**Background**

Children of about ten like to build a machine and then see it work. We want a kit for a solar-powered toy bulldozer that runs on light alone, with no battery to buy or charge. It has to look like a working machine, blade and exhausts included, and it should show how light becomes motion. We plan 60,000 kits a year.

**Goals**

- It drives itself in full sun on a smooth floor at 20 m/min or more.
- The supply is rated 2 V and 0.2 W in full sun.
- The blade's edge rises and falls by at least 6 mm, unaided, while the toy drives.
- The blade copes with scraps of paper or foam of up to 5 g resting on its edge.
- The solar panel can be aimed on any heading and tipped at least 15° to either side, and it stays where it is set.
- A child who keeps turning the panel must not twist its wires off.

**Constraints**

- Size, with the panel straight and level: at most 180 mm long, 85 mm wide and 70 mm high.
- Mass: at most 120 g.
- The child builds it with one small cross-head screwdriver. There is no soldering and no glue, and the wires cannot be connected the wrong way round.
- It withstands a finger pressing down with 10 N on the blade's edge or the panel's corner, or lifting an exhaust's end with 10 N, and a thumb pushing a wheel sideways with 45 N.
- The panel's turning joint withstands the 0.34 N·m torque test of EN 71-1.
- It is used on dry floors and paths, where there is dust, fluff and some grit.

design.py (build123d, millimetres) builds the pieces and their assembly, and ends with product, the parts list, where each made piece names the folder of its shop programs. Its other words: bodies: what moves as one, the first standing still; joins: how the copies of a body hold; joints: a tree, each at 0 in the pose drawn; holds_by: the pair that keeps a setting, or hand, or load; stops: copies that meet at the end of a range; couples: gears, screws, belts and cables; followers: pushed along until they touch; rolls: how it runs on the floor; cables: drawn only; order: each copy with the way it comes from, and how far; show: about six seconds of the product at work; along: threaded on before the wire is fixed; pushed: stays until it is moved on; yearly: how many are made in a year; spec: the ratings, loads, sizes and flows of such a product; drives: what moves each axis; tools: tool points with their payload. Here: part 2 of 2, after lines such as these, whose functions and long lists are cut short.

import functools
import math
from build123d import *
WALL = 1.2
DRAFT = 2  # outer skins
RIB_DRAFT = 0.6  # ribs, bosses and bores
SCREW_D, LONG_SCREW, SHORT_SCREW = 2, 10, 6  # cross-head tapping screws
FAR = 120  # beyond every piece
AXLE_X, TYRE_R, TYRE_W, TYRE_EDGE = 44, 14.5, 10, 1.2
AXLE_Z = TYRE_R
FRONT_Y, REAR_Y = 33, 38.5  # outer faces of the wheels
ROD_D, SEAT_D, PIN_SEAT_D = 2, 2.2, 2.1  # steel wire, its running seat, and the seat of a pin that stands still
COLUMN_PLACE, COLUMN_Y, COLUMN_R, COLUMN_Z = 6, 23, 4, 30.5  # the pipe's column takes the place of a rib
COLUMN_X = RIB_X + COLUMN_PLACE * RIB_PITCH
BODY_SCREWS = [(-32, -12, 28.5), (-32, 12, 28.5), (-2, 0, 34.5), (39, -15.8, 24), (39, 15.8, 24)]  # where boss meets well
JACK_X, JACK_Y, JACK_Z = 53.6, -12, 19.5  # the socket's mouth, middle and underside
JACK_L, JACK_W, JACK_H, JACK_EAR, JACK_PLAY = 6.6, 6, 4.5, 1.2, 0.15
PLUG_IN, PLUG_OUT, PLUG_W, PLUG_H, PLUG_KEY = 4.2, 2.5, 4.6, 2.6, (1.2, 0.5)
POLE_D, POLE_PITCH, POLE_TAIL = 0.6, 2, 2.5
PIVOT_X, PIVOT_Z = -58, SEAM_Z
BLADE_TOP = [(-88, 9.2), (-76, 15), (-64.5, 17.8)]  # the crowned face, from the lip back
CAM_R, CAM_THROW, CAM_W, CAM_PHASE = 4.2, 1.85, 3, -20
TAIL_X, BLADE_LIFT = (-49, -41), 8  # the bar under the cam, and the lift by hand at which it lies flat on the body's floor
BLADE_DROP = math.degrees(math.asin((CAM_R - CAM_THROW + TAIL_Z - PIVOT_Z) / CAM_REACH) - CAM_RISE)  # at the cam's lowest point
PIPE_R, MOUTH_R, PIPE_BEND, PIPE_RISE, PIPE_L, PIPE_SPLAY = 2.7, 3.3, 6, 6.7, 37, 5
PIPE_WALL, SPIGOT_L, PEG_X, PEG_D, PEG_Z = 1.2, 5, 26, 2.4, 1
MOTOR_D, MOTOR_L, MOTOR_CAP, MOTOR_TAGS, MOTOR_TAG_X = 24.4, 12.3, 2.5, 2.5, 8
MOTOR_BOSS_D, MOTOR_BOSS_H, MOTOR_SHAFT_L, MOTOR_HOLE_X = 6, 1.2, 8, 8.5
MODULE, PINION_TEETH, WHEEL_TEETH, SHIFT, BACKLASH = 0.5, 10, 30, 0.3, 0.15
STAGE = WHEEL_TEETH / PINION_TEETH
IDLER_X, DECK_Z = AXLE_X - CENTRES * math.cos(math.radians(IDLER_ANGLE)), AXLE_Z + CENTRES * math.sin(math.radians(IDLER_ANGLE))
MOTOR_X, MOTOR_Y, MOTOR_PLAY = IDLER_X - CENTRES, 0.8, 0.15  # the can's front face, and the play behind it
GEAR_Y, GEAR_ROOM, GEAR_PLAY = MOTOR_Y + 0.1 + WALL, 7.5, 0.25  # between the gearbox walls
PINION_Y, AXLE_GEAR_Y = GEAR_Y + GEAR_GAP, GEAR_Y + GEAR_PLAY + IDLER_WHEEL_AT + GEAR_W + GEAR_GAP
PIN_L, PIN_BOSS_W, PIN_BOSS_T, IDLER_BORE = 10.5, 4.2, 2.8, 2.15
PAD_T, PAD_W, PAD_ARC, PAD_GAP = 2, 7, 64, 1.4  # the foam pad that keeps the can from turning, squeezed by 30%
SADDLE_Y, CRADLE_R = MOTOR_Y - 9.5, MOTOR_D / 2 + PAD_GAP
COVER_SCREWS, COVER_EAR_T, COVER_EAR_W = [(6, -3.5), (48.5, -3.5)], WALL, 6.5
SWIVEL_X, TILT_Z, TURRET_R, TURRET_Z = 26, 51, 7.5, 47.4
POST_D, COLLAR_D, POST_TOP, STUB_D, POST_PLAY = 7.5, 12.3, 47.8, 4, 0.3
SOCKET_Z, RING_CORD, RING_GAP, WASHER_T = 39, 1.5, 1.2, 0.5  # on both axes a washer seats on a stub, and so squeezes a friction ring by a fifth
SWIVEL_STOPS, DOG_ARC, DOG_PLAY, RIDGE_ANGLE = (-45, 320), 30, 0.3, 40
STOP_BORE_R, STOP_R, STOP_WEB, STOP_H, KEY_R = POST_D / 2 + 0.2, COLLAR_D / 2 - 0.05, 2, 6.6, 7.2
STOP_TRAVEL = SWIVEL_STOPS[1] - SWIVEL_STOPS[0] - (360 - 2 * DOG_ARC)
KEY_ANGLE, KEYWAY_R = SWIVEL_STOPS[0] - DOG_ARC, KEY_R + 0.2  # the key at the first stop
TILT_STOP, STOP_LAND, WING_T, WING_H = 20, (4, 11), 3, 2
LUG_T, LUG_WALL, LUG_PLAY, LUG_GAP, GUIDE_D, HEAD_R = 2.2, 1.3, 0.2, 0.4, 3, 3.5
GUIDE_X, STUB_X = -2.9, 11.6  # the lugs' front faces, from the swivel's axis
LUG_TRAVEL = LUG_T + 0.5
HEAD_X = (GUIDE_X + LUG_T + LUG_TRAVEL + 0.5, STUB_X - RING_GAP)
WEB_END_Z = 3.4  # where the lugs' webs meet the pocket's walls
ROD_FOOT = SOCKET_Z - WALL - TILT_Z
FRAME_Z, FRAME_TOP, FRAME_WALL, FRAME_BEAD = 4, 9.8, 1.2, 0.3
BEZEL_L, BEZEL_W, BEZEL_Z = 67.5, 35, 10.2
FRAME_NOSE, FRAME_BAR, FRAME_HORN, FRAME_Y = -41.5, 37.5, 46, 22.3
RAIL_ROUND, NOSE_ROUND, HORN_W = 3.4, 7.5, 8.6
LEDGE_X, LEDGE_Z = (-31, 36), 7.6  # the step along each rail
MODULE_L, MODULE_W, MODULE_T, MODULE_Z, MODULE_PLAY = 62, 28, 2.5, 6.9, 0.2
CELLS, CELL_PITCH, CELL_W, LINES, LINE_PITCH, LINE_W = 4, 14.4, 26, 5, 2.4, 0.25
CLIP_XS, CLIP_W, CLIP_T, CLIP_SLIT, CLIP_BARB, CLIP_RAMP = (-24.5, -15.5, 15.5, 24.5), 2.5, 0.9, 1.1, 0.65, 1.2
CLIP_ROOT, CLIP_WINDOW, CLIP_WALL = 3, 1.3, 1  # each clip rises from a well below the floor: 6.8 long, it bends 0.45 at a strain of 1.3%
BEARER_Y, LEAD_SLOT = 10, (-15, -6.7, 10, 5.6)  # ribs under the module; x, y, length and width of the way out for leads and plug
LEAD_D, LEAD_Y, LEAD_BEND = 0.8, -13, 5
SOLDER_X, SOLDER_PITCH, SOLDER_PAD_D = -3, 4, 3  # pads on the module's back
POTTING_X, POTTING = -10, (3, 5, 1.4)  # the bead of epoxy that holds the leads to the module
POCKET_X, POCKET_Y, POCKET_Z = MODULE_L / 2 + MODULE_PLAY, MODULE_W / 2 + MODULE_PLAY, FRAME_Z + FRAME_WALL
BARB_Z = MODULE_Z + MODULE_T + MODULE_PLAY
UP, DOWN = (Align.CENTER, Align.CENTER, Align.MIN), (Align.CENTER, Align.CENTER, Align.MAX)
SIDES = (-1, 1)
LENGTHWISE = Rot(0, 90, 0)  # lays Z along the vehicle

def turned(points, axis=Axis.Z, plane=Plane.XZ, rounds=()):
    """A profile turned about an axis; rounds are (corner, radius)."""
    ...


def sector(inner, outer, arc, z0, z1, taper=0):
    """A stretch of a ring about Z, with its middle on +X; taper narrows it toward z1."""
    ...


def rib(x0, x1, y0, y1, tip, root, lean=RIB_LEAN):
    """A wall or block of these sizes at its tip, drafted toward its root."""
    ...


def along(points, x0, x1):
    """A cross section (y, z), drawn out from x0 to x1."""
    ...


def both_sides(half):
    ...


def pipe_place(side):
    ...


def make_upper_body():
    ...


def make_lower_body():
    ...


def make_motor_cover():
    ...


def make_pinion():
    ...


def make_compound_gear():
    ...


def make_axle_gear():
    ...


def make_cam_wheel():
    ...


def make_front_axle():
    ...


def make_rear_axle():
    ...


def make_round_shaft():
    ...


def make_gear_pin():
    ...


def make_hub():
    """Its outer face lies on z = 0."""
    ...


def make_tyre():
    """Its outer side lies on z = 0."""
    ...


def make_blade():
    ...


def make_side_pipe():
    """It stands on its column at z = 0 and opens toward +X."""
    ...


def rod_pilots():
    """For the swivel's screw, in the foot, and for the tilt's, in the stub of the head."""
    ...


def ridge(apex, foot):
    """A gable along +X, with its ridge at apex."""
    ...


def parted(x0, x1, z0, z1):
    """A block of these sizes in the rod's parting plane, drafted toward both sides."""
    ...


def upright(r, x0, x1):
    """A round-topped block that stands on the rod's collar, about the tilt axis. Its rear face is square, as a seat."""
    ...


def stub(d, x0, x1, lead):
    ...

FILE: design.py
def make_support_rod():
    """Its origin lies on the tilt axis. Both stubs of its head point to +X, and its two wings stop the frame."""
    step, collar, top = SOCKET_Z + RING_GAP - TILT_Z, SOCKET_Z + STOP_H + DOG_PLAY - TILT_Z, POST_TOP - TILT_Z
    r, rim, dog = POST_D / 2, COLLAR_D / 2, SOCKET_Z + STOP_WEB + DOG_PLAY - TILT_Z
    land, tip = [tuple(Vector(reach, FRAME_Z).rotate(Axis.Z, -TILT_STOP))[:2] for reach in STOP_LAND]  # on the frame's underside at full tilt
    wings = along(both_sides([(HEAD_R - 0.5, top - 0.2), (rim, top - 0.1), (tip[0], tip[1] - WING_H), tip, land, (1, HEAD_R - 0.5)]), 0, FAR)
    with BuildPart() as rod:
        add(turned([(0, collar), (rim - 0.3, collar), (rim, collar + 0.3), (rim, top), (0, top)]))
        add(parted(-FAR, FAR, collar, top), mode=Mode.INTERSECT)
        add(turned([(0, ROD_FOOT), (STUB_D / 2 - 0.15, ROD_FOOT), (STUB_D / 2, ROD_FOOT + 0.3), (STUB_D / 2, step), (r - 0.3, step), (r, step + 0.3),
                    (r, collar + 0.5), (0, collar + 0.5)]))
        add(sector(r - 0.5, STOP_R - 0.1, DOG_ARC, dog, collar + 0.5) & ridge(dog, top))
        add([upright(HEAD_R, *HEAD_X), wings & parted(HEAD_X[0], HEAD_X[0] + WING_T, collar, FRAME_Z), stub(STUB_D, HEAD_X[1], STUB_X + LUG_T, 0.3),
             upright(GUIDE_D / 2 + LUG_WALL, 0.1 - rim, GUIDE_X - LUG_GAP), stub(GUIDE_D, GUIDE_X - LUG_GAP, GUIDE_X + LUG_T, 0.5)])
        add(rod_pilots(), mode=Mode.SUBTRACT)
    return rod.part


def make_stop_ring():
    """A ring with a key on +X, which stands up for the rod's dog and out into the socket's keyway."""
    with BuildPart() as ring:
        add(turned([(STOP_BORE_R + 0.3, 0), (STOP_R - 0.3, 0), (STOP_R, 0.3), (STOP_R, STOP_WEB), (STOP_BORE_R, STOP_WEB), (STOP_BORE_R, 0.3)]))
        add([sector(STOP_R - 1, KEY_R, DOG_ARC, 0, STOP_WEB), sector(STOP_BORE_R, KEY_R, DOG_ARC, STOP_WEB, STOP_H, RIB_DRAFT) & ridge(STOP_H, 0)])
    return ring.part


def frame_outline(z, inset, nose_inset, wall=0):
    """The frame's plan: a bowed nose, two rails that end in horns, and a bar between them."""
    tight = 0.7 * inset + 0.35 * wall  # the edges between the horns round off less than the rails
    side, nose, back, tip, inner = FRAME_Y - inset, FRAME_NOSE + nose_inset, FRAME_BAR - tight, FRAME_HORN - 1.2 * inset, FRAME_Y - HORN_W + tight
    middle, front, rear = (side + inner) / 2 + 0.3, FRAME_NOSE + 11 + 0.4 * nose_inset, FRAME_HORN - 8
    runs = [[(nose + 1, -0.55 * side), (nose - 1, 0), (nose + 1, 0.55 * side)],
            [(nose + 1, 0.55 * side), (nose + 1.9, 0.8 * side), (nose + 3, side), (front, side)],
            [(front, side), (rear, side)],
            [(rear, side), (tip - 1.5, side), (tip, (middle + side) / 2), (tip, middle)],
            [(tip, middle), (tip, (middle + 2 * inner) / 3), (back + 4.5, inner), (back + 2, inner - 1)],
            [(back + 2, inner - 1), (back + 0.5, inner - 1.6), (back, inner - 2.5), (back, inner - 4.5)]]
    runs += [[(back, inner - 4.5), (back, 4.5 - inner)], *[[(x, -y) for x, y in run[::-1]] for run in runs[:0:-1]]]
    return Wire([Edge.make_bezier(*[(x, y, z) for x, y in run]) for run in runs])


def frame_body(wall=0):
    """The frame's rounded body; with a wall, the room under it."""
    turns = [math.radians(t) for t in range(8, 81, 12)]
    rise = lambda t: (math.sin(t) - math.sin(turns[0])) / (math.sin(turns[-1]) - math.sin(turns[0]))
    foot, top = FRAME_Z - wall / 2, FRAME_TOP - wall
    return Solid.make_loft([frame_outline(foot + (top - foot) * rise(t), wall + (RAIL_ROUND - wall) * (1 - math.cos(t)),
                                          1.2 * wall + NOSE_ROUND * (1 - math.cos(t)), wall) for t in turns])


def at_clips(shape):
    return [Pos(x, 0) * Rot(0, 0, turn) * shape for x in CLIP_XS for turn in (0, 180)]


def clip_wells():
    """The walls round each clip, which reach down through the floor to its root."""
    half = CLIP_W / 2 + CLIP_SLIT + CLIP_WALL
    return at_clips(rib(-half, half, POCKET_Y - CLIP_WINDOW - CLIP_WALL, POCKET_Y + CLIP_T + CLIP_SLIT + CLIP_WALL, CLIP_ROOT - CLIP_WALL, FRAME_TOP - FRAME_WALL / 2))


@functools.cache
def frame_skin():
    """The rounded body, the bezel round the module, the ledge and the bead along the rails, and stock for the clips."""
    with BuildPart() as ledge:
        with BuildSketch(Plane.XY.offset(FRAME_Z + FRAME_WALL / 2)):
            with Locations((sum(LEDGE_X) / 2, 0)):
                RectangleRounded(LEDGE_X[1] - LEDGE_X[0], 2 * FRAME_Y + 0.1, 3)
        extrude(amount=LEDGE_Z - FRAME_Z - FRAME_WALL / 2, taper=DRAFT)
        fillet(ledge.faces().sort_by(Axis.Z)[-1].edges(), 0.5)
    with BuildPart() as skin:
        with BuildSketch(Plane.XY.offset(MODULE_Z)):
            RectangleRounded(BEZEL_L, BEZEL_W, 2)
        extrude(amount=BEZEL_Z - MODULE_Z, taper=DRAFT)
        add(frame_body())
        add(Solid.make_loft([frame_outline(FRAME_Z, -FRAME_BEAD, -FRAME_BEAD), frame_outline(FRAME_Z + FRAME_WALL, 0.1 - FRAME_BEAD, 0.1 - FRAME_BEAD)], ruled=True))
        add([ledge.part, *clip_wells()])
        add(at_clips(rib(-CLIP_W / 2 - 0.5, CLIP_W / 2 + 0.5, POCKET_Y - 1, POCKET_Y + CLIP_T + 0.5, BARB_Z + CLIP_RAMP + 0.4, POCKET_Z)))
    return skin.part


def clip_windows():
    """The holes in the wells' floors, under each clip's barb."""
    return at_clips(rib(-CLIP_W / 2 - 0.1, CLIP_W / 2 + 0.1, POCKET_Y - CLIP_WINDOW + 0.2, POCKET_Y, BARB_Z, CLIP_ROOT - CLIP_WALL))


@functools.cache
def frame_pocket():
    """The module's pocket, the clips' wells and the leads' slot, less the bearers and clips that stand in them."""
    x, y, length, width = LEAD_SLOT
    half, back, nose = CLIP_W / 2 + CLIP_SLIT, POCKET_Y + CLIP_T, BARB_Z + 0.2
    top, foot = nose + CLIP_RAMP, CLIP_ROOT - 0.1
    with BuildPart() as clip:
        add(along([(POCKET_Y, foot), (back + 0.55, foot), (back + 0.08, CLIP_ROOT + 0.5), (back - 0.05, top), (POCKET_Y + 0.05, top), (POCKET_Y - CLIP_BARB, nose),
                   (POCKET_Y - CLIP_BARB, BARB_Z), (POCKET_Y, BARB_Z)], -CLIP_W, CLIP_W))
        add(rib(-CLIP_W / 2 + 0.02, CLIP_W / 2 - 0.02, 0, FAR, top + 0.5, foot - 1), mode=Mode.INTERSECT)
    with BuildPart() as pocket:
        add(rib(-POCKET_X, POCKET_X, -POCKET_Y, POCKET_Y, POCKET_Z, FRAME_TOP + 2))
        add(at_clips(rib(-half, half, POCKET_Y - CLIP_WINDOW + 0.3, back + CLIP_SLIT, CLIP_ROOT, FRAME_TOP + 2)))
        with BuildSketch(Plane.XY.offset(FRAME_Z)):
            with Locations((x, y)):
                RectangleRounded(length, width, 1.5)
        extrude(amount=2 * FRAME_WALL)
        add([rib(-POCKET_X - 1, POCKET_X + 1, side * BEARER_Y, side * (BEARER_Y + FRAME_WALL), MODULE_Z, POCKET_Z - 0.1) for side in SIDES], mode=Mode.SUBTRACT)
        add([*at_clips(clip.part), *clip_windows()], mode=Mode.SUBTRACT)
    return pocket.part


@functools.cache
def frame_room():
    x, y = POCKET_X + FRAME_WALL, POCKET_Y + FRAME_WALL
    with BuildPart() as room:
        add(frame_body(FRAME_WALL))
        add([rib(-x, x, -y, y, FRAME_Z - 1, FRAME_TOP), *clip_wells()], mode=Mode.SUBTRACT)
    return room.part


def lug_bores(end):
    """The ways of the rod's two stubs, as one stepped pin from the front lug back to end."""
    guide, main, step = (GUIDE_D + LUG_PLAY) / 2, (STUB_D + LUG_PLAY) / 2, STUB_X - 1
    return LENGTHWISE * turned([(0, GUIDE_X - 0.5), (guide, GUIDE_X - 0.5), (guide, step), (main, step), (main, end), (0, end)])


def frame_lug(x, d):
    """An eye for a stub of the rod, in a web that carries its load out to the pocket's walls."""
    r, reach, middle = (d + LUG_PLAY) / 2 + LUG_WALL, POCKET_Y + FRAME_WALL / 2, x + LUG_T / 2
    with BuildPart() as lug:
        add(along(both_sides([(reach, FRAME_Z), (reach, WEB_END_Z), (r / 2, 0.3 - r * math.sin(math.radians(60)))]), -FAR, FAR))
        add(rib(middle - FRAME_WALL / 2, middle + FRAME_WALL / 2, -FAR, FAR, -r, FRAME_Z), mode=Mode.INTERSECT)
        with BuildSketch(Plane.YZ.offset(x)):
            Circle(r)
            Polygon(*both_sides([(r + 0.6, FRAME_Z), (r - 0.05, -0.5)]), align=None)
        extrude(amount=LUG_T, dir=(1, 0, 0))
    return lug.part


def frame_lugs():
    return [frame_lug(GUIDE_X, GUIDE_D), frame_lug(STUB_X, STUB_D)]


def make_panel_frame():
    """Its origin lies on the tilt axis."""
    with BuildPart() as frame:
        add(frame_skin())
        add(frame_room(), mode=Mode.SUBTRACT)
        add(frame_lugs())
        add([frame_pocket(), *clip_windows(), lug_bores(STUB_X + LUG_T)], mode=Mode.SUBTRACT)
    return frame.part


def make_collector_lines():
    with BuildPart() as lines:
        with BuildSketch(Plane.XY.offset(MODULE_T)):
            with GridLocations(CELL_PITCH, 0, CELLS, 1), GridLocations(LINE_PITCH, 0, LINES, 1):
                Rectangle(LINE_W, CELL_W - 1)
        extrude(amount=-0.1)
        with Locations((SOLDER_X, LEAD_SLOT[1])), GridLocations(0, SOLDER_PITCH, 1, 2):
            Cylinder(SOLDER_PAD_D / 2, 0.1, align=UP)
    return lines.part


def make_solar_module():
    with BuildPart() as module:
        with BuildSketch():
            RectangleRounded(MODULE_L, MODULE_W, 0.5)
        extrude(amount=MODULE_T)
        add(make_collector_lines(), mode=Mode.SUBTRACT)
        with Locations((POTTING_X, LEAD_SLOT[1])):
            Box(*POTTING, align=DOWN)
            Box(POTTING[0], 2 * LEAD_D + 0.3, LEAD_D + 0.1, align=DOWN, mode=Mode.SUBTRACT)  # where the leads lie in it
    return module.part


# ================================================================ Motor and standard parts
def make_motor():
    """Its front face lies on z = 0."""
    with BuildPart() as motor:
        Cylinder(MOTOR_D / 2, MOTOR_L - MOTOR_CAP, align=DOWN)
        fillet(motor.faces().sort_by(Axis.Z)[-1].edges(), 0.9)
        Cylinder(MOTOR_D / 2 - 0.5, MOTOR_L, align=DOWN)  # end cap
        Cylinder(MOTOR_BOSS_D / 2, MOTOR_BOSS_H, align=UP)
        Cylinder(ROD_D / 2 + 0.02, 2 * MOTOR_BOSS_H + 2, mode=Mode.SUBTRACT)
        with Locations((0, 0, -MOTOR_L)):
            Cylinder(MOTOR_BOSS_D / 2, MOTOR_TAGS / 2, align=DOWN)  # rear bearing
            with GridLocations(2 * MOTOR_TAG_X, 0, 2, 1):
                Box(0.4, 2.4, MOTOR_TAGS, align=DOWN)
        with GridLocations(2 * MOTOR_HOLE_X, 0, 2, 1):
            Cylinder(1, 6, mode=Mode.SUBTRACT)
    return motor.part


def make_motor_shaft():
    with BuildPart() as shaft:
        with Locations((0, 0, MOTOR_SHAFT_L)):
            Cylinder(ROD_D / 2, MOTOR_SHAFT_L + MOTOR_BOSS_H + 0.9, align=DOWN)
        chamfer(shaft.edges().group_by(Axis.Z)[-1], 0.2)
    return shaft.part


def make_motor_pad():
    """A strip of foam, as it is stuck in the cover's dome."""
    with BuildPart() as pad:
        add(sector(CRADLE_R - PAD_T, CRADLE_R, PAD_ARC, -PAD_W / 2, PAD_W / 2))
    return pad.part


def plug_nose(play, pin_d):
    """The part of the plug that goes into the socket, along -X; the key on top lets it in one way only."""
    with BuildPart() as nose:
        with BuildSketch(Plane.YZ):
            Rectangle(PLUG_W + play, PLUG_H + play)
            Rectangle(PLUG_KEY[0] + play, PLUG_H / 2 + PLUG_KEY[1] + play / 2, align=(Align.CENTER, Align.MIN))
        extrude(amount=-PLUG_IN - play)
        with BuildSketch(Plane.YZ.offset(-1)):
            with GridLocations(POLE_PITCH, 0, 2, 1):
                Circle(pin_d / 2)
        extrude(amount=-PLUG_IN, mode=Mode.SUBTRACT)
    return nose.part


def make_plug():
    """Its origin lies in the socket's mouth. Its contacts are drawn a little closer than the pins that they grip."""
    with BuildPart() as plug:
        Box(PLUG_OUT, JACK_W - 0.2, JACK_H - 0.5, align=(Align.MIN, Align.CENTER, Align.CENTER))
        add(plug_nose(0, POLE_D - 0.05))
        chamfer(plug.faces().sort_by(Axis.X)[0].outer_wire().edges(), 0.2)
    return plug.part


def make_socket():
    """Its origin lies in its mouth."""
    with BuildPart() as socket:
        Box(JACK_L, JACK_W, JACK_H, align=(Align.MAX, Align.CENTER, Align.CENTER))
        with Locations((-JACK_L, 0)):
            Box(JACK_EAR, JACK_W + 2 * JACK_EAR, JACK_H, align=(Align.MIN, Align.CENTER, Align.CENTER))
        with BuildSketch(Plane.YZ.offset(-JACK_L)):  # the pins' solder tails
            with GridLocations(POLE_PITCH, 0, 2, 1):
                Circle(POLE_D / 2)
        extrude(amount=-POLE_TAIL)
        add(plug_nose(0.1, POLE_D), mode=Mode.SUBTRACT)
    return socket.part


def tapping_screw(length):
    r, head_r, head_h = SCREW_D / 2, 1.9, 1.66
    with BuildPart() as screw:
        add(turned([(0, -length), (0.2, -length), (r, 1.6 - length), (r, 0), (head_r, 0), (head_r, 0.96), (1.3, head_h), (0, head_h)]))
        with Locations((0, 0, head_h)), PolarLocations(0, 2, angular_range=180):
            Box(2.1, 0.5, 2, mode=Mode.SUBTRACT)  # cross recess
    return screw.part


def make_long_screw():
    return tapping_screw(LONG_SCREW)


def make_short_screw():
    return tapping_screw(SHORT_SCREW)


def make_washer():
    with BuildPart() as washer:
        Cylinder(3, WASHER_T, align=UP)
        Hole(1.35)
    return washer.part


def make_friction_ring():
    with BuildPart() as ring:
        Torus((STUB_D + RING_CORD) / 2, RING_CORD / 2)
    return ring.part


# ================================================================ Assembly
def crosswise(x, y, z, turn=0):
    """A place whose own Z points to +Y; turn lifts its own X."""
    return Pos(x, y, z) * Rot(-90, 0, 0) * Rot(0, 0, -turn)


WHEELS = [Pos(x, side * y, AXLE_Z) * Rot(-side * 90, 0, 0) for x, y in ((-AXLE_X, FRONT_Y), (AXLE_X, REAR_Y)) for side in SIDES]
PANEL, JACK = Pos(SWIVEL_X, 0, TILT_Z), Pos(JACK_X, JACK_Y, JACK_Z + JACK_H / 2)
FROM_BELOW = Rot(180, 0, 0)

if __name__ == "__main__":
    hub, tyre, pipe, long_screw, short_screw = make_hub(), make_tyre(), make_side_pipe(), make_long_screw(), make_short_screw()
    friction_ring, washer = make_friction_ring(), make_washer()
    assembly = Compound(children=[
        make_lower_body(),  # Lower body-1
        make_upper_body(),  # Upper body-1
        make_motor_cover(),  # Motor cover-1
        crosswise(MOTOR_X, (SADDLE_Y + GEAR_Y) / 2, DECK_Z, 90) * make_motor_pad(),  # Motor pad-1
        crosswise(MOTOR_X, MOTOR_Y, DECK_Z) * make_motor(),  # Motor-1
        crosswise(MOTOR_X, MOTOR_Y, DECK_Z) * make_motor_shaft(),  # Motor shaft-1
        crosswise(MOTOR_X, PINION_Y, DECK_Z) * make_pinion(),  # Pinion-1
        crosswise(IDLER_X, GEAR_Y + GEAR_PLAY, DECK_Z, 180 / WHEEL_TEETH) * make_compound_gear(),  # Compound gear-1
        crosswise(IDLER_X, MOTOR_Y + 0.1 + PIN_L / 2, DECK_Z) * make_gear_pin(),  # Gear pin-1
        crosswise(AXLE_X, AXLE_GEAR_Y, AXLE_Z) * make_axle_gear(),  # Axle gear-1
        crosswise(AXLE_X, 0, AXLE_Z) * make_rear_axle(),  # Rear axle-1
        crosswise(-AXLE_X, 0, AXLE_Z) * make_front_axle(),  # Front axle-1
        crosswise(-AXLE_X, -CAM_W / 2, AXLE_Z, CAM_PHASE) * make_cam_wheel(),  # Cam wheel-1
        *[place * hub for place in WHEELS],  # Hub
        *[place * tyre for place in WHEELS],  # Tyre
        make_blade(),  # Blade-1
        crosswise(PIVOT_X, 0, PIVOT_Z) * make_round_shaft(),  # Round shaft-1
        *[pipe_place(side) * pipe for side in SIDES],  # Side pipe
        PANEL * make_support_rod(),  # Support rod-1
        Pos(SWIVEL_X, 0, SOCKET_Z) * Rot(0, 0, KEY_ANGLE) * make_stop_ring(),  # Stop ring-1
        Pos(SWIVEL_X, 0, SOCKET_Z + RING_GAP / 2) * friction_ring,  # Friction ring-1
        PANEL * Pos(STUB_X - RING_GAP / 2, 0) * LENGTHWISE * friction_ring,  # Friction ring-2
        Pos(SWIVEL_X, 0, SOCKET_Z - WALL - WASHER_T) * washer,  # Washer-1
        PANEL * Pos(STUB_X + LUG_T, 0) * LENGTHWISE * washer,  # Washer-2
        PANEL * make_panel_frame(),  # Panel frame-1
        PANEL * Pos(0, 0, MODULE_Z) * make_solar_module(),  # Solar module-1
        PANEL * Pos(0, 0, MODULE_Z) * make_collector_lines(),  # Collector lines-1
        JACK * make_socket(),  # Socket-1
        JACK * make_plug(),  # Plug-1
        *[Pos(x, y, z - WALL) * FROM_BELOW * long_screw for x, y, z in BODY_SCREWS],  # Long screw
        *[pipe_place(side) * Pos(0, 0, -SPIGOT_L - WALL) * FROM_BELOW * long_screw for side in SIDES],  # Long screw
        Pos(SWIVEL_X, 0, SOCKET_Z - WALL - WASHER_T) * FROM_BELOW * long_screw,  # Long screw-8
        PANEL * Pos(STUB_X + LUG_T + WASHER_T, 0) * LENGTHWISE * long_screw,  # Long screw-9
        *[Pos(x, y, DECK_Z + COVER_EAR_T) * short_screw for x, y in COVER_SCREWS],  # Short screw
    ])

# Supply: one rail from the solar module, 2.4 V open, 2 V at 0.1 A in full sun; no battery, switch or board.
# Motor: 22 mA idle, 34 mA on a level floor, and stalled only what the module gives, about a third of its own 0.35 A, so it needs no fuse.
# The module comes with two 30 AWG leads and the plug (2 A); two more join the socket to the motor's tags, plus to the tag that runs the toy blade first.
MOTOR_SPEED, MOTOR_TORQUE, MOTOR_STALL = 2300, 0.0002, 0.00055  # rpm and N m at 50 mA, where the module gives 2.25 V; N m at 0.1 A
RATIO, GEAR_YIELD = STAGE ** 2, 0.8
RED, WHITE = "#e0201c translucent plastic", "#f8f8f6 plastic"  # the red is the tinted clear grade of ABS (MABS)
SOLAR = "solar module 2 V 0.2 W, 4 cells, 62 x 28 x 2.5, epoxy"
MOTOR = "small brushed DC motor 300, 3 V, 3500 rpm"  # run under its rated voltage; the gearing is chosen for that
TAG_Y = MOTOR_Y - MOTOR_L - MOTOR_TAGS + 0.6


def cable(k, *runs):
    return {"d": LEAD_D, "finish": ("#5a1420 plastic", "black plastic")[k], "through": [[body, *point] for body, points in runs for point in points]}


def panel_lead(k):
    """From a pad, through the bead of epoxy and out under the frame; slack from there to the plug."""
    on_panel = lambda x, y, z: [SWIVEL_X + x, y, TILT_Z + z]
    side, (x, y, *_), back, pole_z = k - 0.5, LEAD_SLOT, MODULE_Z - LEAD_D / 2 - 0.05, JACK_Z + JACK_H / 2
    shift, end = side * (LEAD_D + 0.1), JACK_X + PLUG_OUT
    with_panel = [[on_panel(SOLDER_X, y + side * SOLDER_PITCH, back), [-1, 0, 0]],
                  *[[on_panel(POTTING_X - face * POTTING[0] / 2, y + shift, back), [-1, 0, 0]] for face in SIDES],
                  [on_panel(x - 1.5, y + shift, FRAME_Z), [-1, 0, -1]],
                  [on_panel(x - 4, y + shift, -0.5), [0, 0, -1]],
                  [on_panel(x + 1, y + shift - 1, -4.8), [1, -0.3, 0]]]
    with_body = [[[SWIVEL_X + 3, LEAD_Y + shift, 44.6], [1, 0, -0.18]],
                 [[AXLE_X + 6, LEAD_Y + shift, 39.5], [1, 0, -0.45]],
                 [[end + LEAD_BEND, JACK_Y + shift, pole_z + LEAD_BEND], [0, 0, -1]],
                 [[end, JACK_Y + side * POLE_PITCH, pole_z], [-1, 0, 0]]]
    return cable(k, ("panel", with_panel), ("chassis", with_body))


def motor_lead(k):
    """From a tail of the socket, between the motor and a screw pillar, to a tag."""
    side, pole_z, cap_x, cap_y = k - 0.5, JACK_Z + JACK_H / 2, MOTOR_X + MOTOR_D / 2, MOTOR_Y - MOTOR_L
    z = pole_z - side * (LEAD_D + 0.1)
    to_tag = [[[MOTOR_X + MOTOR_TAG_X + 0.2, TAG_Y, DECK_Z + 0.8], [-1, -0.1, -0.2]]] if k else \
             [[[MOTOR_X + MOTOR_TAG_X, TAG_Y, z], [-1, -0.1, 0]], [[MOTOR_X, TAG_Y - 0.3, DECK_Z + 2.5], [-1, 0, -0.1]],
              [[MOTOR_X - MOTOR_TAG_X + 0.2, TAG_Y, DECK_Z + 0.4], [-1, 0, -0.1]]]
    return cable(k, ("chassis", [[[JACK_X - JACK_L - POLE_TAIL, JACK_Y + side * POLE_PITCH, pole_z], [-1, 0, 0]],
                                 [[cap_x + 2.2, cap_y + 0.1, z], [-1, 0, 0]], [[cap_x - 0.3, cap_y - 0.6, z], [-1, -0.5, 0]], *to_tag]))


def made(name, finish, material="ABS"):
    return {"folder": name.lower().replace(" ", "_"), "material": material, "finish": finish}


def wheel_module(name, axle, middle, first):
    pairs = [(f"Hub-{first + k}", f"Tyre-{first + k}", side) for k, side in enumerate(SIDES)]
    return [*[{"group": f"{name} {hub}", "steps": [{"put": [hub]}, {"put": [tyre], "from": [0, -side, 0], "travel": 15}]} for hub, tyre, side in pairs],
            {"group": name, "steps": [{"put": [axle]}, {"put": [middle], "from": [0, 1, 0], "travel": 45},
                                      *[{"put": [f"@{name} {hub}"], "from": [0, side, 0], "travel": 12} for hub, tyre, side in pairs]]}]


ABOVE, BELOW, CROSS, BEHIND = [0, 0, 1], [0, 0, -1], [0, 1, 0], [1, 0, 0]
LIP, FINGER, THUMB = [BLADE_TOP[0][0], 0, BLADE_TOP[0][1]], 10, 45
product = {
    "name": "Solar toy bulldozer",
    "yearly": 60000,
    "pieces": {
        **{name: made(name, RED) for name in ("Lower body", "Upper body", "Motor cover", "Panel frame", "Support rod")},
        **{name: made(name, WHITE) for name in ("Blade", "Side pipe", "Hub")},
        **{name: made(name, "white plastic", "acetal (POM)") for name in ("Pinion", "Compound gear", "Axle gear", "Cam wheel", "Stop ring")},
        "Tyre": made("Tyre", "black rubber", "TPE"),
        **{name: made(name, "nickel", "steel C45") for name in ("Front axle", "Rear axle", "Round shaft", "Gear pin")},  # hard-drawn wire of this grade
        "Motor": {"bought": MOTOR, "material": "steel", "finish": "zinc steel", "grams": 21.6},
        "Motor shaft": {"bought": MOTOR, "material": "steel", "finish": "steel", "grams": 0.24},
        "Motor pad": {"bought": "self-adhesive foam pad 15 x 7 x 2", "material": "foam", "finish": "black foam", "grams": 0.02},
        "Solar module": {"bought": SOLAR, "material": "fibreglass and epoxy", "finish": "#1c1c22 plastic", "grams": 7},
        "Collector lines": {"bought": SOLAR, "material": "tinned copper", "finish": "tinned", "grams": 0.1},
        "Plug": {"bought": "keyed crimp plug, 2 pins, 2 mm pitch, 2 A", "material": "PA6", "finish": "white plastic", "grams": 0.1},
        "Socket": {"bought": "keyed panel socket, 2 pins, 2 mm pitch, 2 A", "material": "PA6", "finish": "white plastic", "grams": 0.2},
        "Friction ring": {"bought": "ORING 4x1.5", "material": "rubber NBR", "finish": "black rubber"},
        "Washer": {"bought": "ISO7089 M2.5"},
        "Long screw": {"bought": "TAPPING 2x10"},
        "Short screw": {"bought": "TAPPING 2x6"},
    },
    "bodies": {
        "chassis": ["Lower body-1"],
        "rear wheels": ["Rear axle-1", "Axle gear-1", "Hub-3", "Hub-4", "Tyre-3", "Tyre-4"],
        "front wheels": ["Front axle-1", "Cam wheel-1", "Hub-1", "Hub-2", "Tyre-1", "Tyre-2"],
        "idler": ["Compound gear-1"],
        "rotor": ["Motor shaft-1", "Pinion-1"],
        "blade": ["Blade-1"],
        "stop ring": ["Stop ring-1"],
        "rod": ["Support rod-1", "Washer-1", "Long screw-8", "Friction ring-2", "Washer-2", "Long screw-9"],
        "panel": ["Panel frame-1", "Solar module-1", "Collector lines-1"],
    },
    "joins": [
        ["Pinion-1", "Motor shaft-1", "press"], ["Axle gear-1", "Rear axle-1", "press"], ["Cam wheel-1", "Front axle-1", "press"],
        *[[f"Hub-{k}", "Front axle-1" if k < 3 else "Rear axle-1", "press"] for k in (1, 2, 3, 4)],
        *[[f"Tyre-{k}", f"Hub-{k}", "press"] for k in (1, 2, 3, 4)],  # the tyres are stretched on
        ["Solar module-1", "Panel frame-1", "snap"], ["Motor pad-1", "Motor cover-1", "glue"],
        ["Plug-1", "Socket-1", "press"],  # held by the friction of its contacts
    ],
    "joints": [
        {"name": "rear axle", "type": "hinge", "on": "chassis", "moves": "rear wheels", "at": [AXLE_X, 0, AXLE_Z], "axis": CROSS},
        {"name": "front axle", "type": "hinge", "on": "chassis", "moves": "front wheels", "at": [-AXLE_X, 0, AXLE_Z], "axis": CROSS},
        {"name": "idler", "type": "hinge", "on": "chassis", "moves": "idler", "at": [IDLER_X, GEAR_Y, DECK_Z], "axis": CROSS},
        {"name": "rotor", "type": "hinge", "on": "chassis", "moves": "rotor", "at": [MOTOR_X, MOTOR_Y, DECK_Z], "axis": CROSS},
        {"name": "blade", "type": "hinge", "on": "chassis", "moves": "blade", "at": [PIVOT_X, 0, PIVOT_Z], "axis": CROSS, "range": [BLADE_DROP, BLADE_LIFT]},
        {"name": "swivel", "type": "hinge", "on": "chassis", "moves": "rod", "at": [SWIVEL_X, 0, TURRET_Z], "axis": ABOVE,
         "range": list(SWIVEL_STOPS), "holds_by": ["Friction ring-1", "Support rod-1"]},
        {"name": "stop ring", "type": "hinge", "on": "chassis", "moves": "stop ring", "at": [SWIVEL_X, 0, SOCKET_Z], "axis": ABOVE, "range": [0, STOP_TRAVEL]},
        {"name": "tilt", "type": "hinge", "on": "rod", "moves": "panel", "at": [SWIVEL_X, 0, TILT_Z], "axis": BEHIND,
         "range": [-TILT_STOP, TILT_STOP], "holds_by": ["Friction ring-2", "Panel frame-1"]},
    ],

    "stops": [*[{"joint": "tilt", "at": side * TILT_STOP, "between": ["Panel frame-1", "Support rod-1"]} for side in SIDES],
              *[{"joint": "swivel", "at": stop, "between": ["Stop ring-1", "Upper body-1"]} for stop in SWIVEL_STOPS],  # with the rod's dog behind the ring
              {"joint": "blade", "at": BLADE_LIFT, "between": ["Blade-1", "Lower body-1"]}],
    "couples": [{"follows": "idler", "drive": "rear axle", "ratio": -STAGE, "between": ["Compound gear-1", "Axle gear-1"]},
                {"follows": "rotor", "drive": "idler", "ratio": -STAGE, "between": ["Pinion-1", "Compound gear-1"]}],
    "followers": [{"joint": "blade", "between": ["Blade-1", "Cam wheel-1"], "toward": -1},
                  {"joint": "stop ring", "between": ["Stop ring-1", "Support rod-1"], "pushed": True}],
    "drives": [{"joint": "rear axle", "by": ["Motor-1", "Motor shaft-1"], "rated": MOTOR_TORQUE * RATIO * GEAR_YIELD, "peak": MOTOR_STALL * RATIO * GEAR_YIELD,
                "speed": MOTOR_SPEED * 6 / RATIO}],
    "tools": [{"on": "Blade-1", "at": LIP, "payload_kg": 0.005}],
    "rolls": {"along": [-1, 0, 0], "wheels": [["front axle", "Tyre-1"], ["rear axle", "Tyre-3"]], "driven_by": "rear axle"},
    "cables": [lead(k) for lead in (panel_lead, motor_lead) for k in (0, 1)],
    "order": [
        {"put": ["Lower body-1"]},
        *wheel_module("rear wheel module", "Rear axle-1", "Axle gear-1", 3),
        {"group": "idler", "steps": [{"put": ["Gear pin-1"]}, {"put": ["Compound gear-1"], "from": CROSS, "travel": 12}]},
        {"group": "motor", "steps": [{"put": ["Motor-1", "Motor shaft-1"]}, {"put": ["Pinion-1"], "from": CROSS, "travel": 10}]},
        # These three go in one after the other, their teeth rolling into mesh; listed as one group
        {"group": "drive", "steps": [{"put": ["@rear wheel module"]}, {"put": ["@idler"], "from": [IDLER_X - AXLE_X, 0, DECK_Z - AXLE_Z], "travel": 20},
                                     {"put": ["@motor"], "from": [-1, 0, 0], "travel": 25}]},
        {"put": ["@drive"], "from": ABOVE, "travel": 45},
        {"put": ["Socket-1"], "from": ABOVE, "travel": 10},  # it comes soldered to the motor's leads
        {"group": "cover", "steps": [{"put": ["Motor cover-1"]}, {"put": ["Motor pad-1"], "from": BELOW, "travel": 20}]},
        {"put": ["@cover"], "from": ABOVE, "travel": 25},
        {"put": ["Short screw-1", "Short screw-2"], "from": ABOVE, "travel": 20},
        {"group": "blade", "steps": [{"put": ["Blade-1"]}, {"put": ["Round shaft-1"], "from": CROSS, "travel": 50}]},
        {"put": ["@blade"], "from": ABOVE, "travel": 35},
        *wheel_module("front wheel module", "Front axle-1", "Cam wheel-1", 1),
        {"put": ["@front wheel module"], "from": ABOVE, "travel": 45},
        {"group": "top", "steps": [
            {"put": ["Upper body-1"]},
            {"put": ["Side pipe-1", "Side pipe-2"], "from": ABOVE, "travel": 25},
            {"put": ["Long screw-6", "Long screw-7"], "from": BELOW, "travel": 30},
            {"put": ["Friction ring-1"], "from": ABOVE, "travel": 10},
            {"put": ["Stop ring-1"], "from": ABOVE, "travel": 10},
            {"put": ["Support rod-1"], "from": ABOVE, "travel": 12},
            {"put": ["Washer-1"], "from": BELOW, "travel": 35},
            {"put": ["Long screw-8"], "from": BELOW, "travel": 45}]},
        {"put": ["@top"], "from": ABOVE, "travel": 40},
        {"put": [f"Long screw-{k + 1}" for k in range(len(BODY_SCREWS))], "from": BELOW, "travel": 45},
        # The plug and its leads drop through the frame's slot ahead of the module
        {"group": "panel", "steps": [{"put": ["Panel frame-1"]}, {"put": ["Solar module-1", "Collector lines-1"], "from": ABOVE, "travel": 8}]},
        {"put": ["Friction ring-2"], "from": BEHIND, "travel": 8},
        {"put": ["@panel"], "path": [[LUG_TRAVEL, 0, 0], [0, 0, 12]]},
        {"put": ["Washer-2"], "from": BEHIND, "travel": 40},
        {"put": ["Long screw-9"], "from": BEHIND, "travel": 45},
        {"put": ["Plug-1"], "from": BEHIND, "travel": 10},
    ],
    "show": [{"move": {"tilt": -TILT_STOP}, "seconds": 0.4}, {"move": {"tilt": TILT_STOP}, "seconds": 0.5}, {"move": {"swivel": -42}, "seconds": 0.3},
             {"move": {"swivel": 318}, "seconds": 1.8}, {"move": {"rear axle": -1080}, "seconds": 3, "steady": True}],
    "spec": {"size": [162, 77, 59], "grams": 100, "volts": 2, "watts": 0.2, "loads": [
        {"on": "Blade-1", "newtons": FINGER, "way": BELOW, "at": LIP},
        {"on": "Panel frame-1", "newtons": FINGER, "way": BELOW, "at": [SWIVEL_X + FRAME_HORN - 2, HORN_W / 2 - FRAME_Y, TILT_Z + FRAME_TOP - 2]},
        {"on": "Side pipe-1", "newtons": FINGER, "way": ABOVE, "at": [COLUMN_X + PIPE_L - 2, -COLUMN_Y - MOUTH_R, COLUMN_Z + PIPE_RISE - MOUTH_R]},
        {"on": "Hub-3", "newtons": THUMB, "way": CROSS, "at": [AXLE_X, -REAR_Y, AXLE_Z]},
        {"joint": "swivel", "newton_metres": 0.34}]},
}
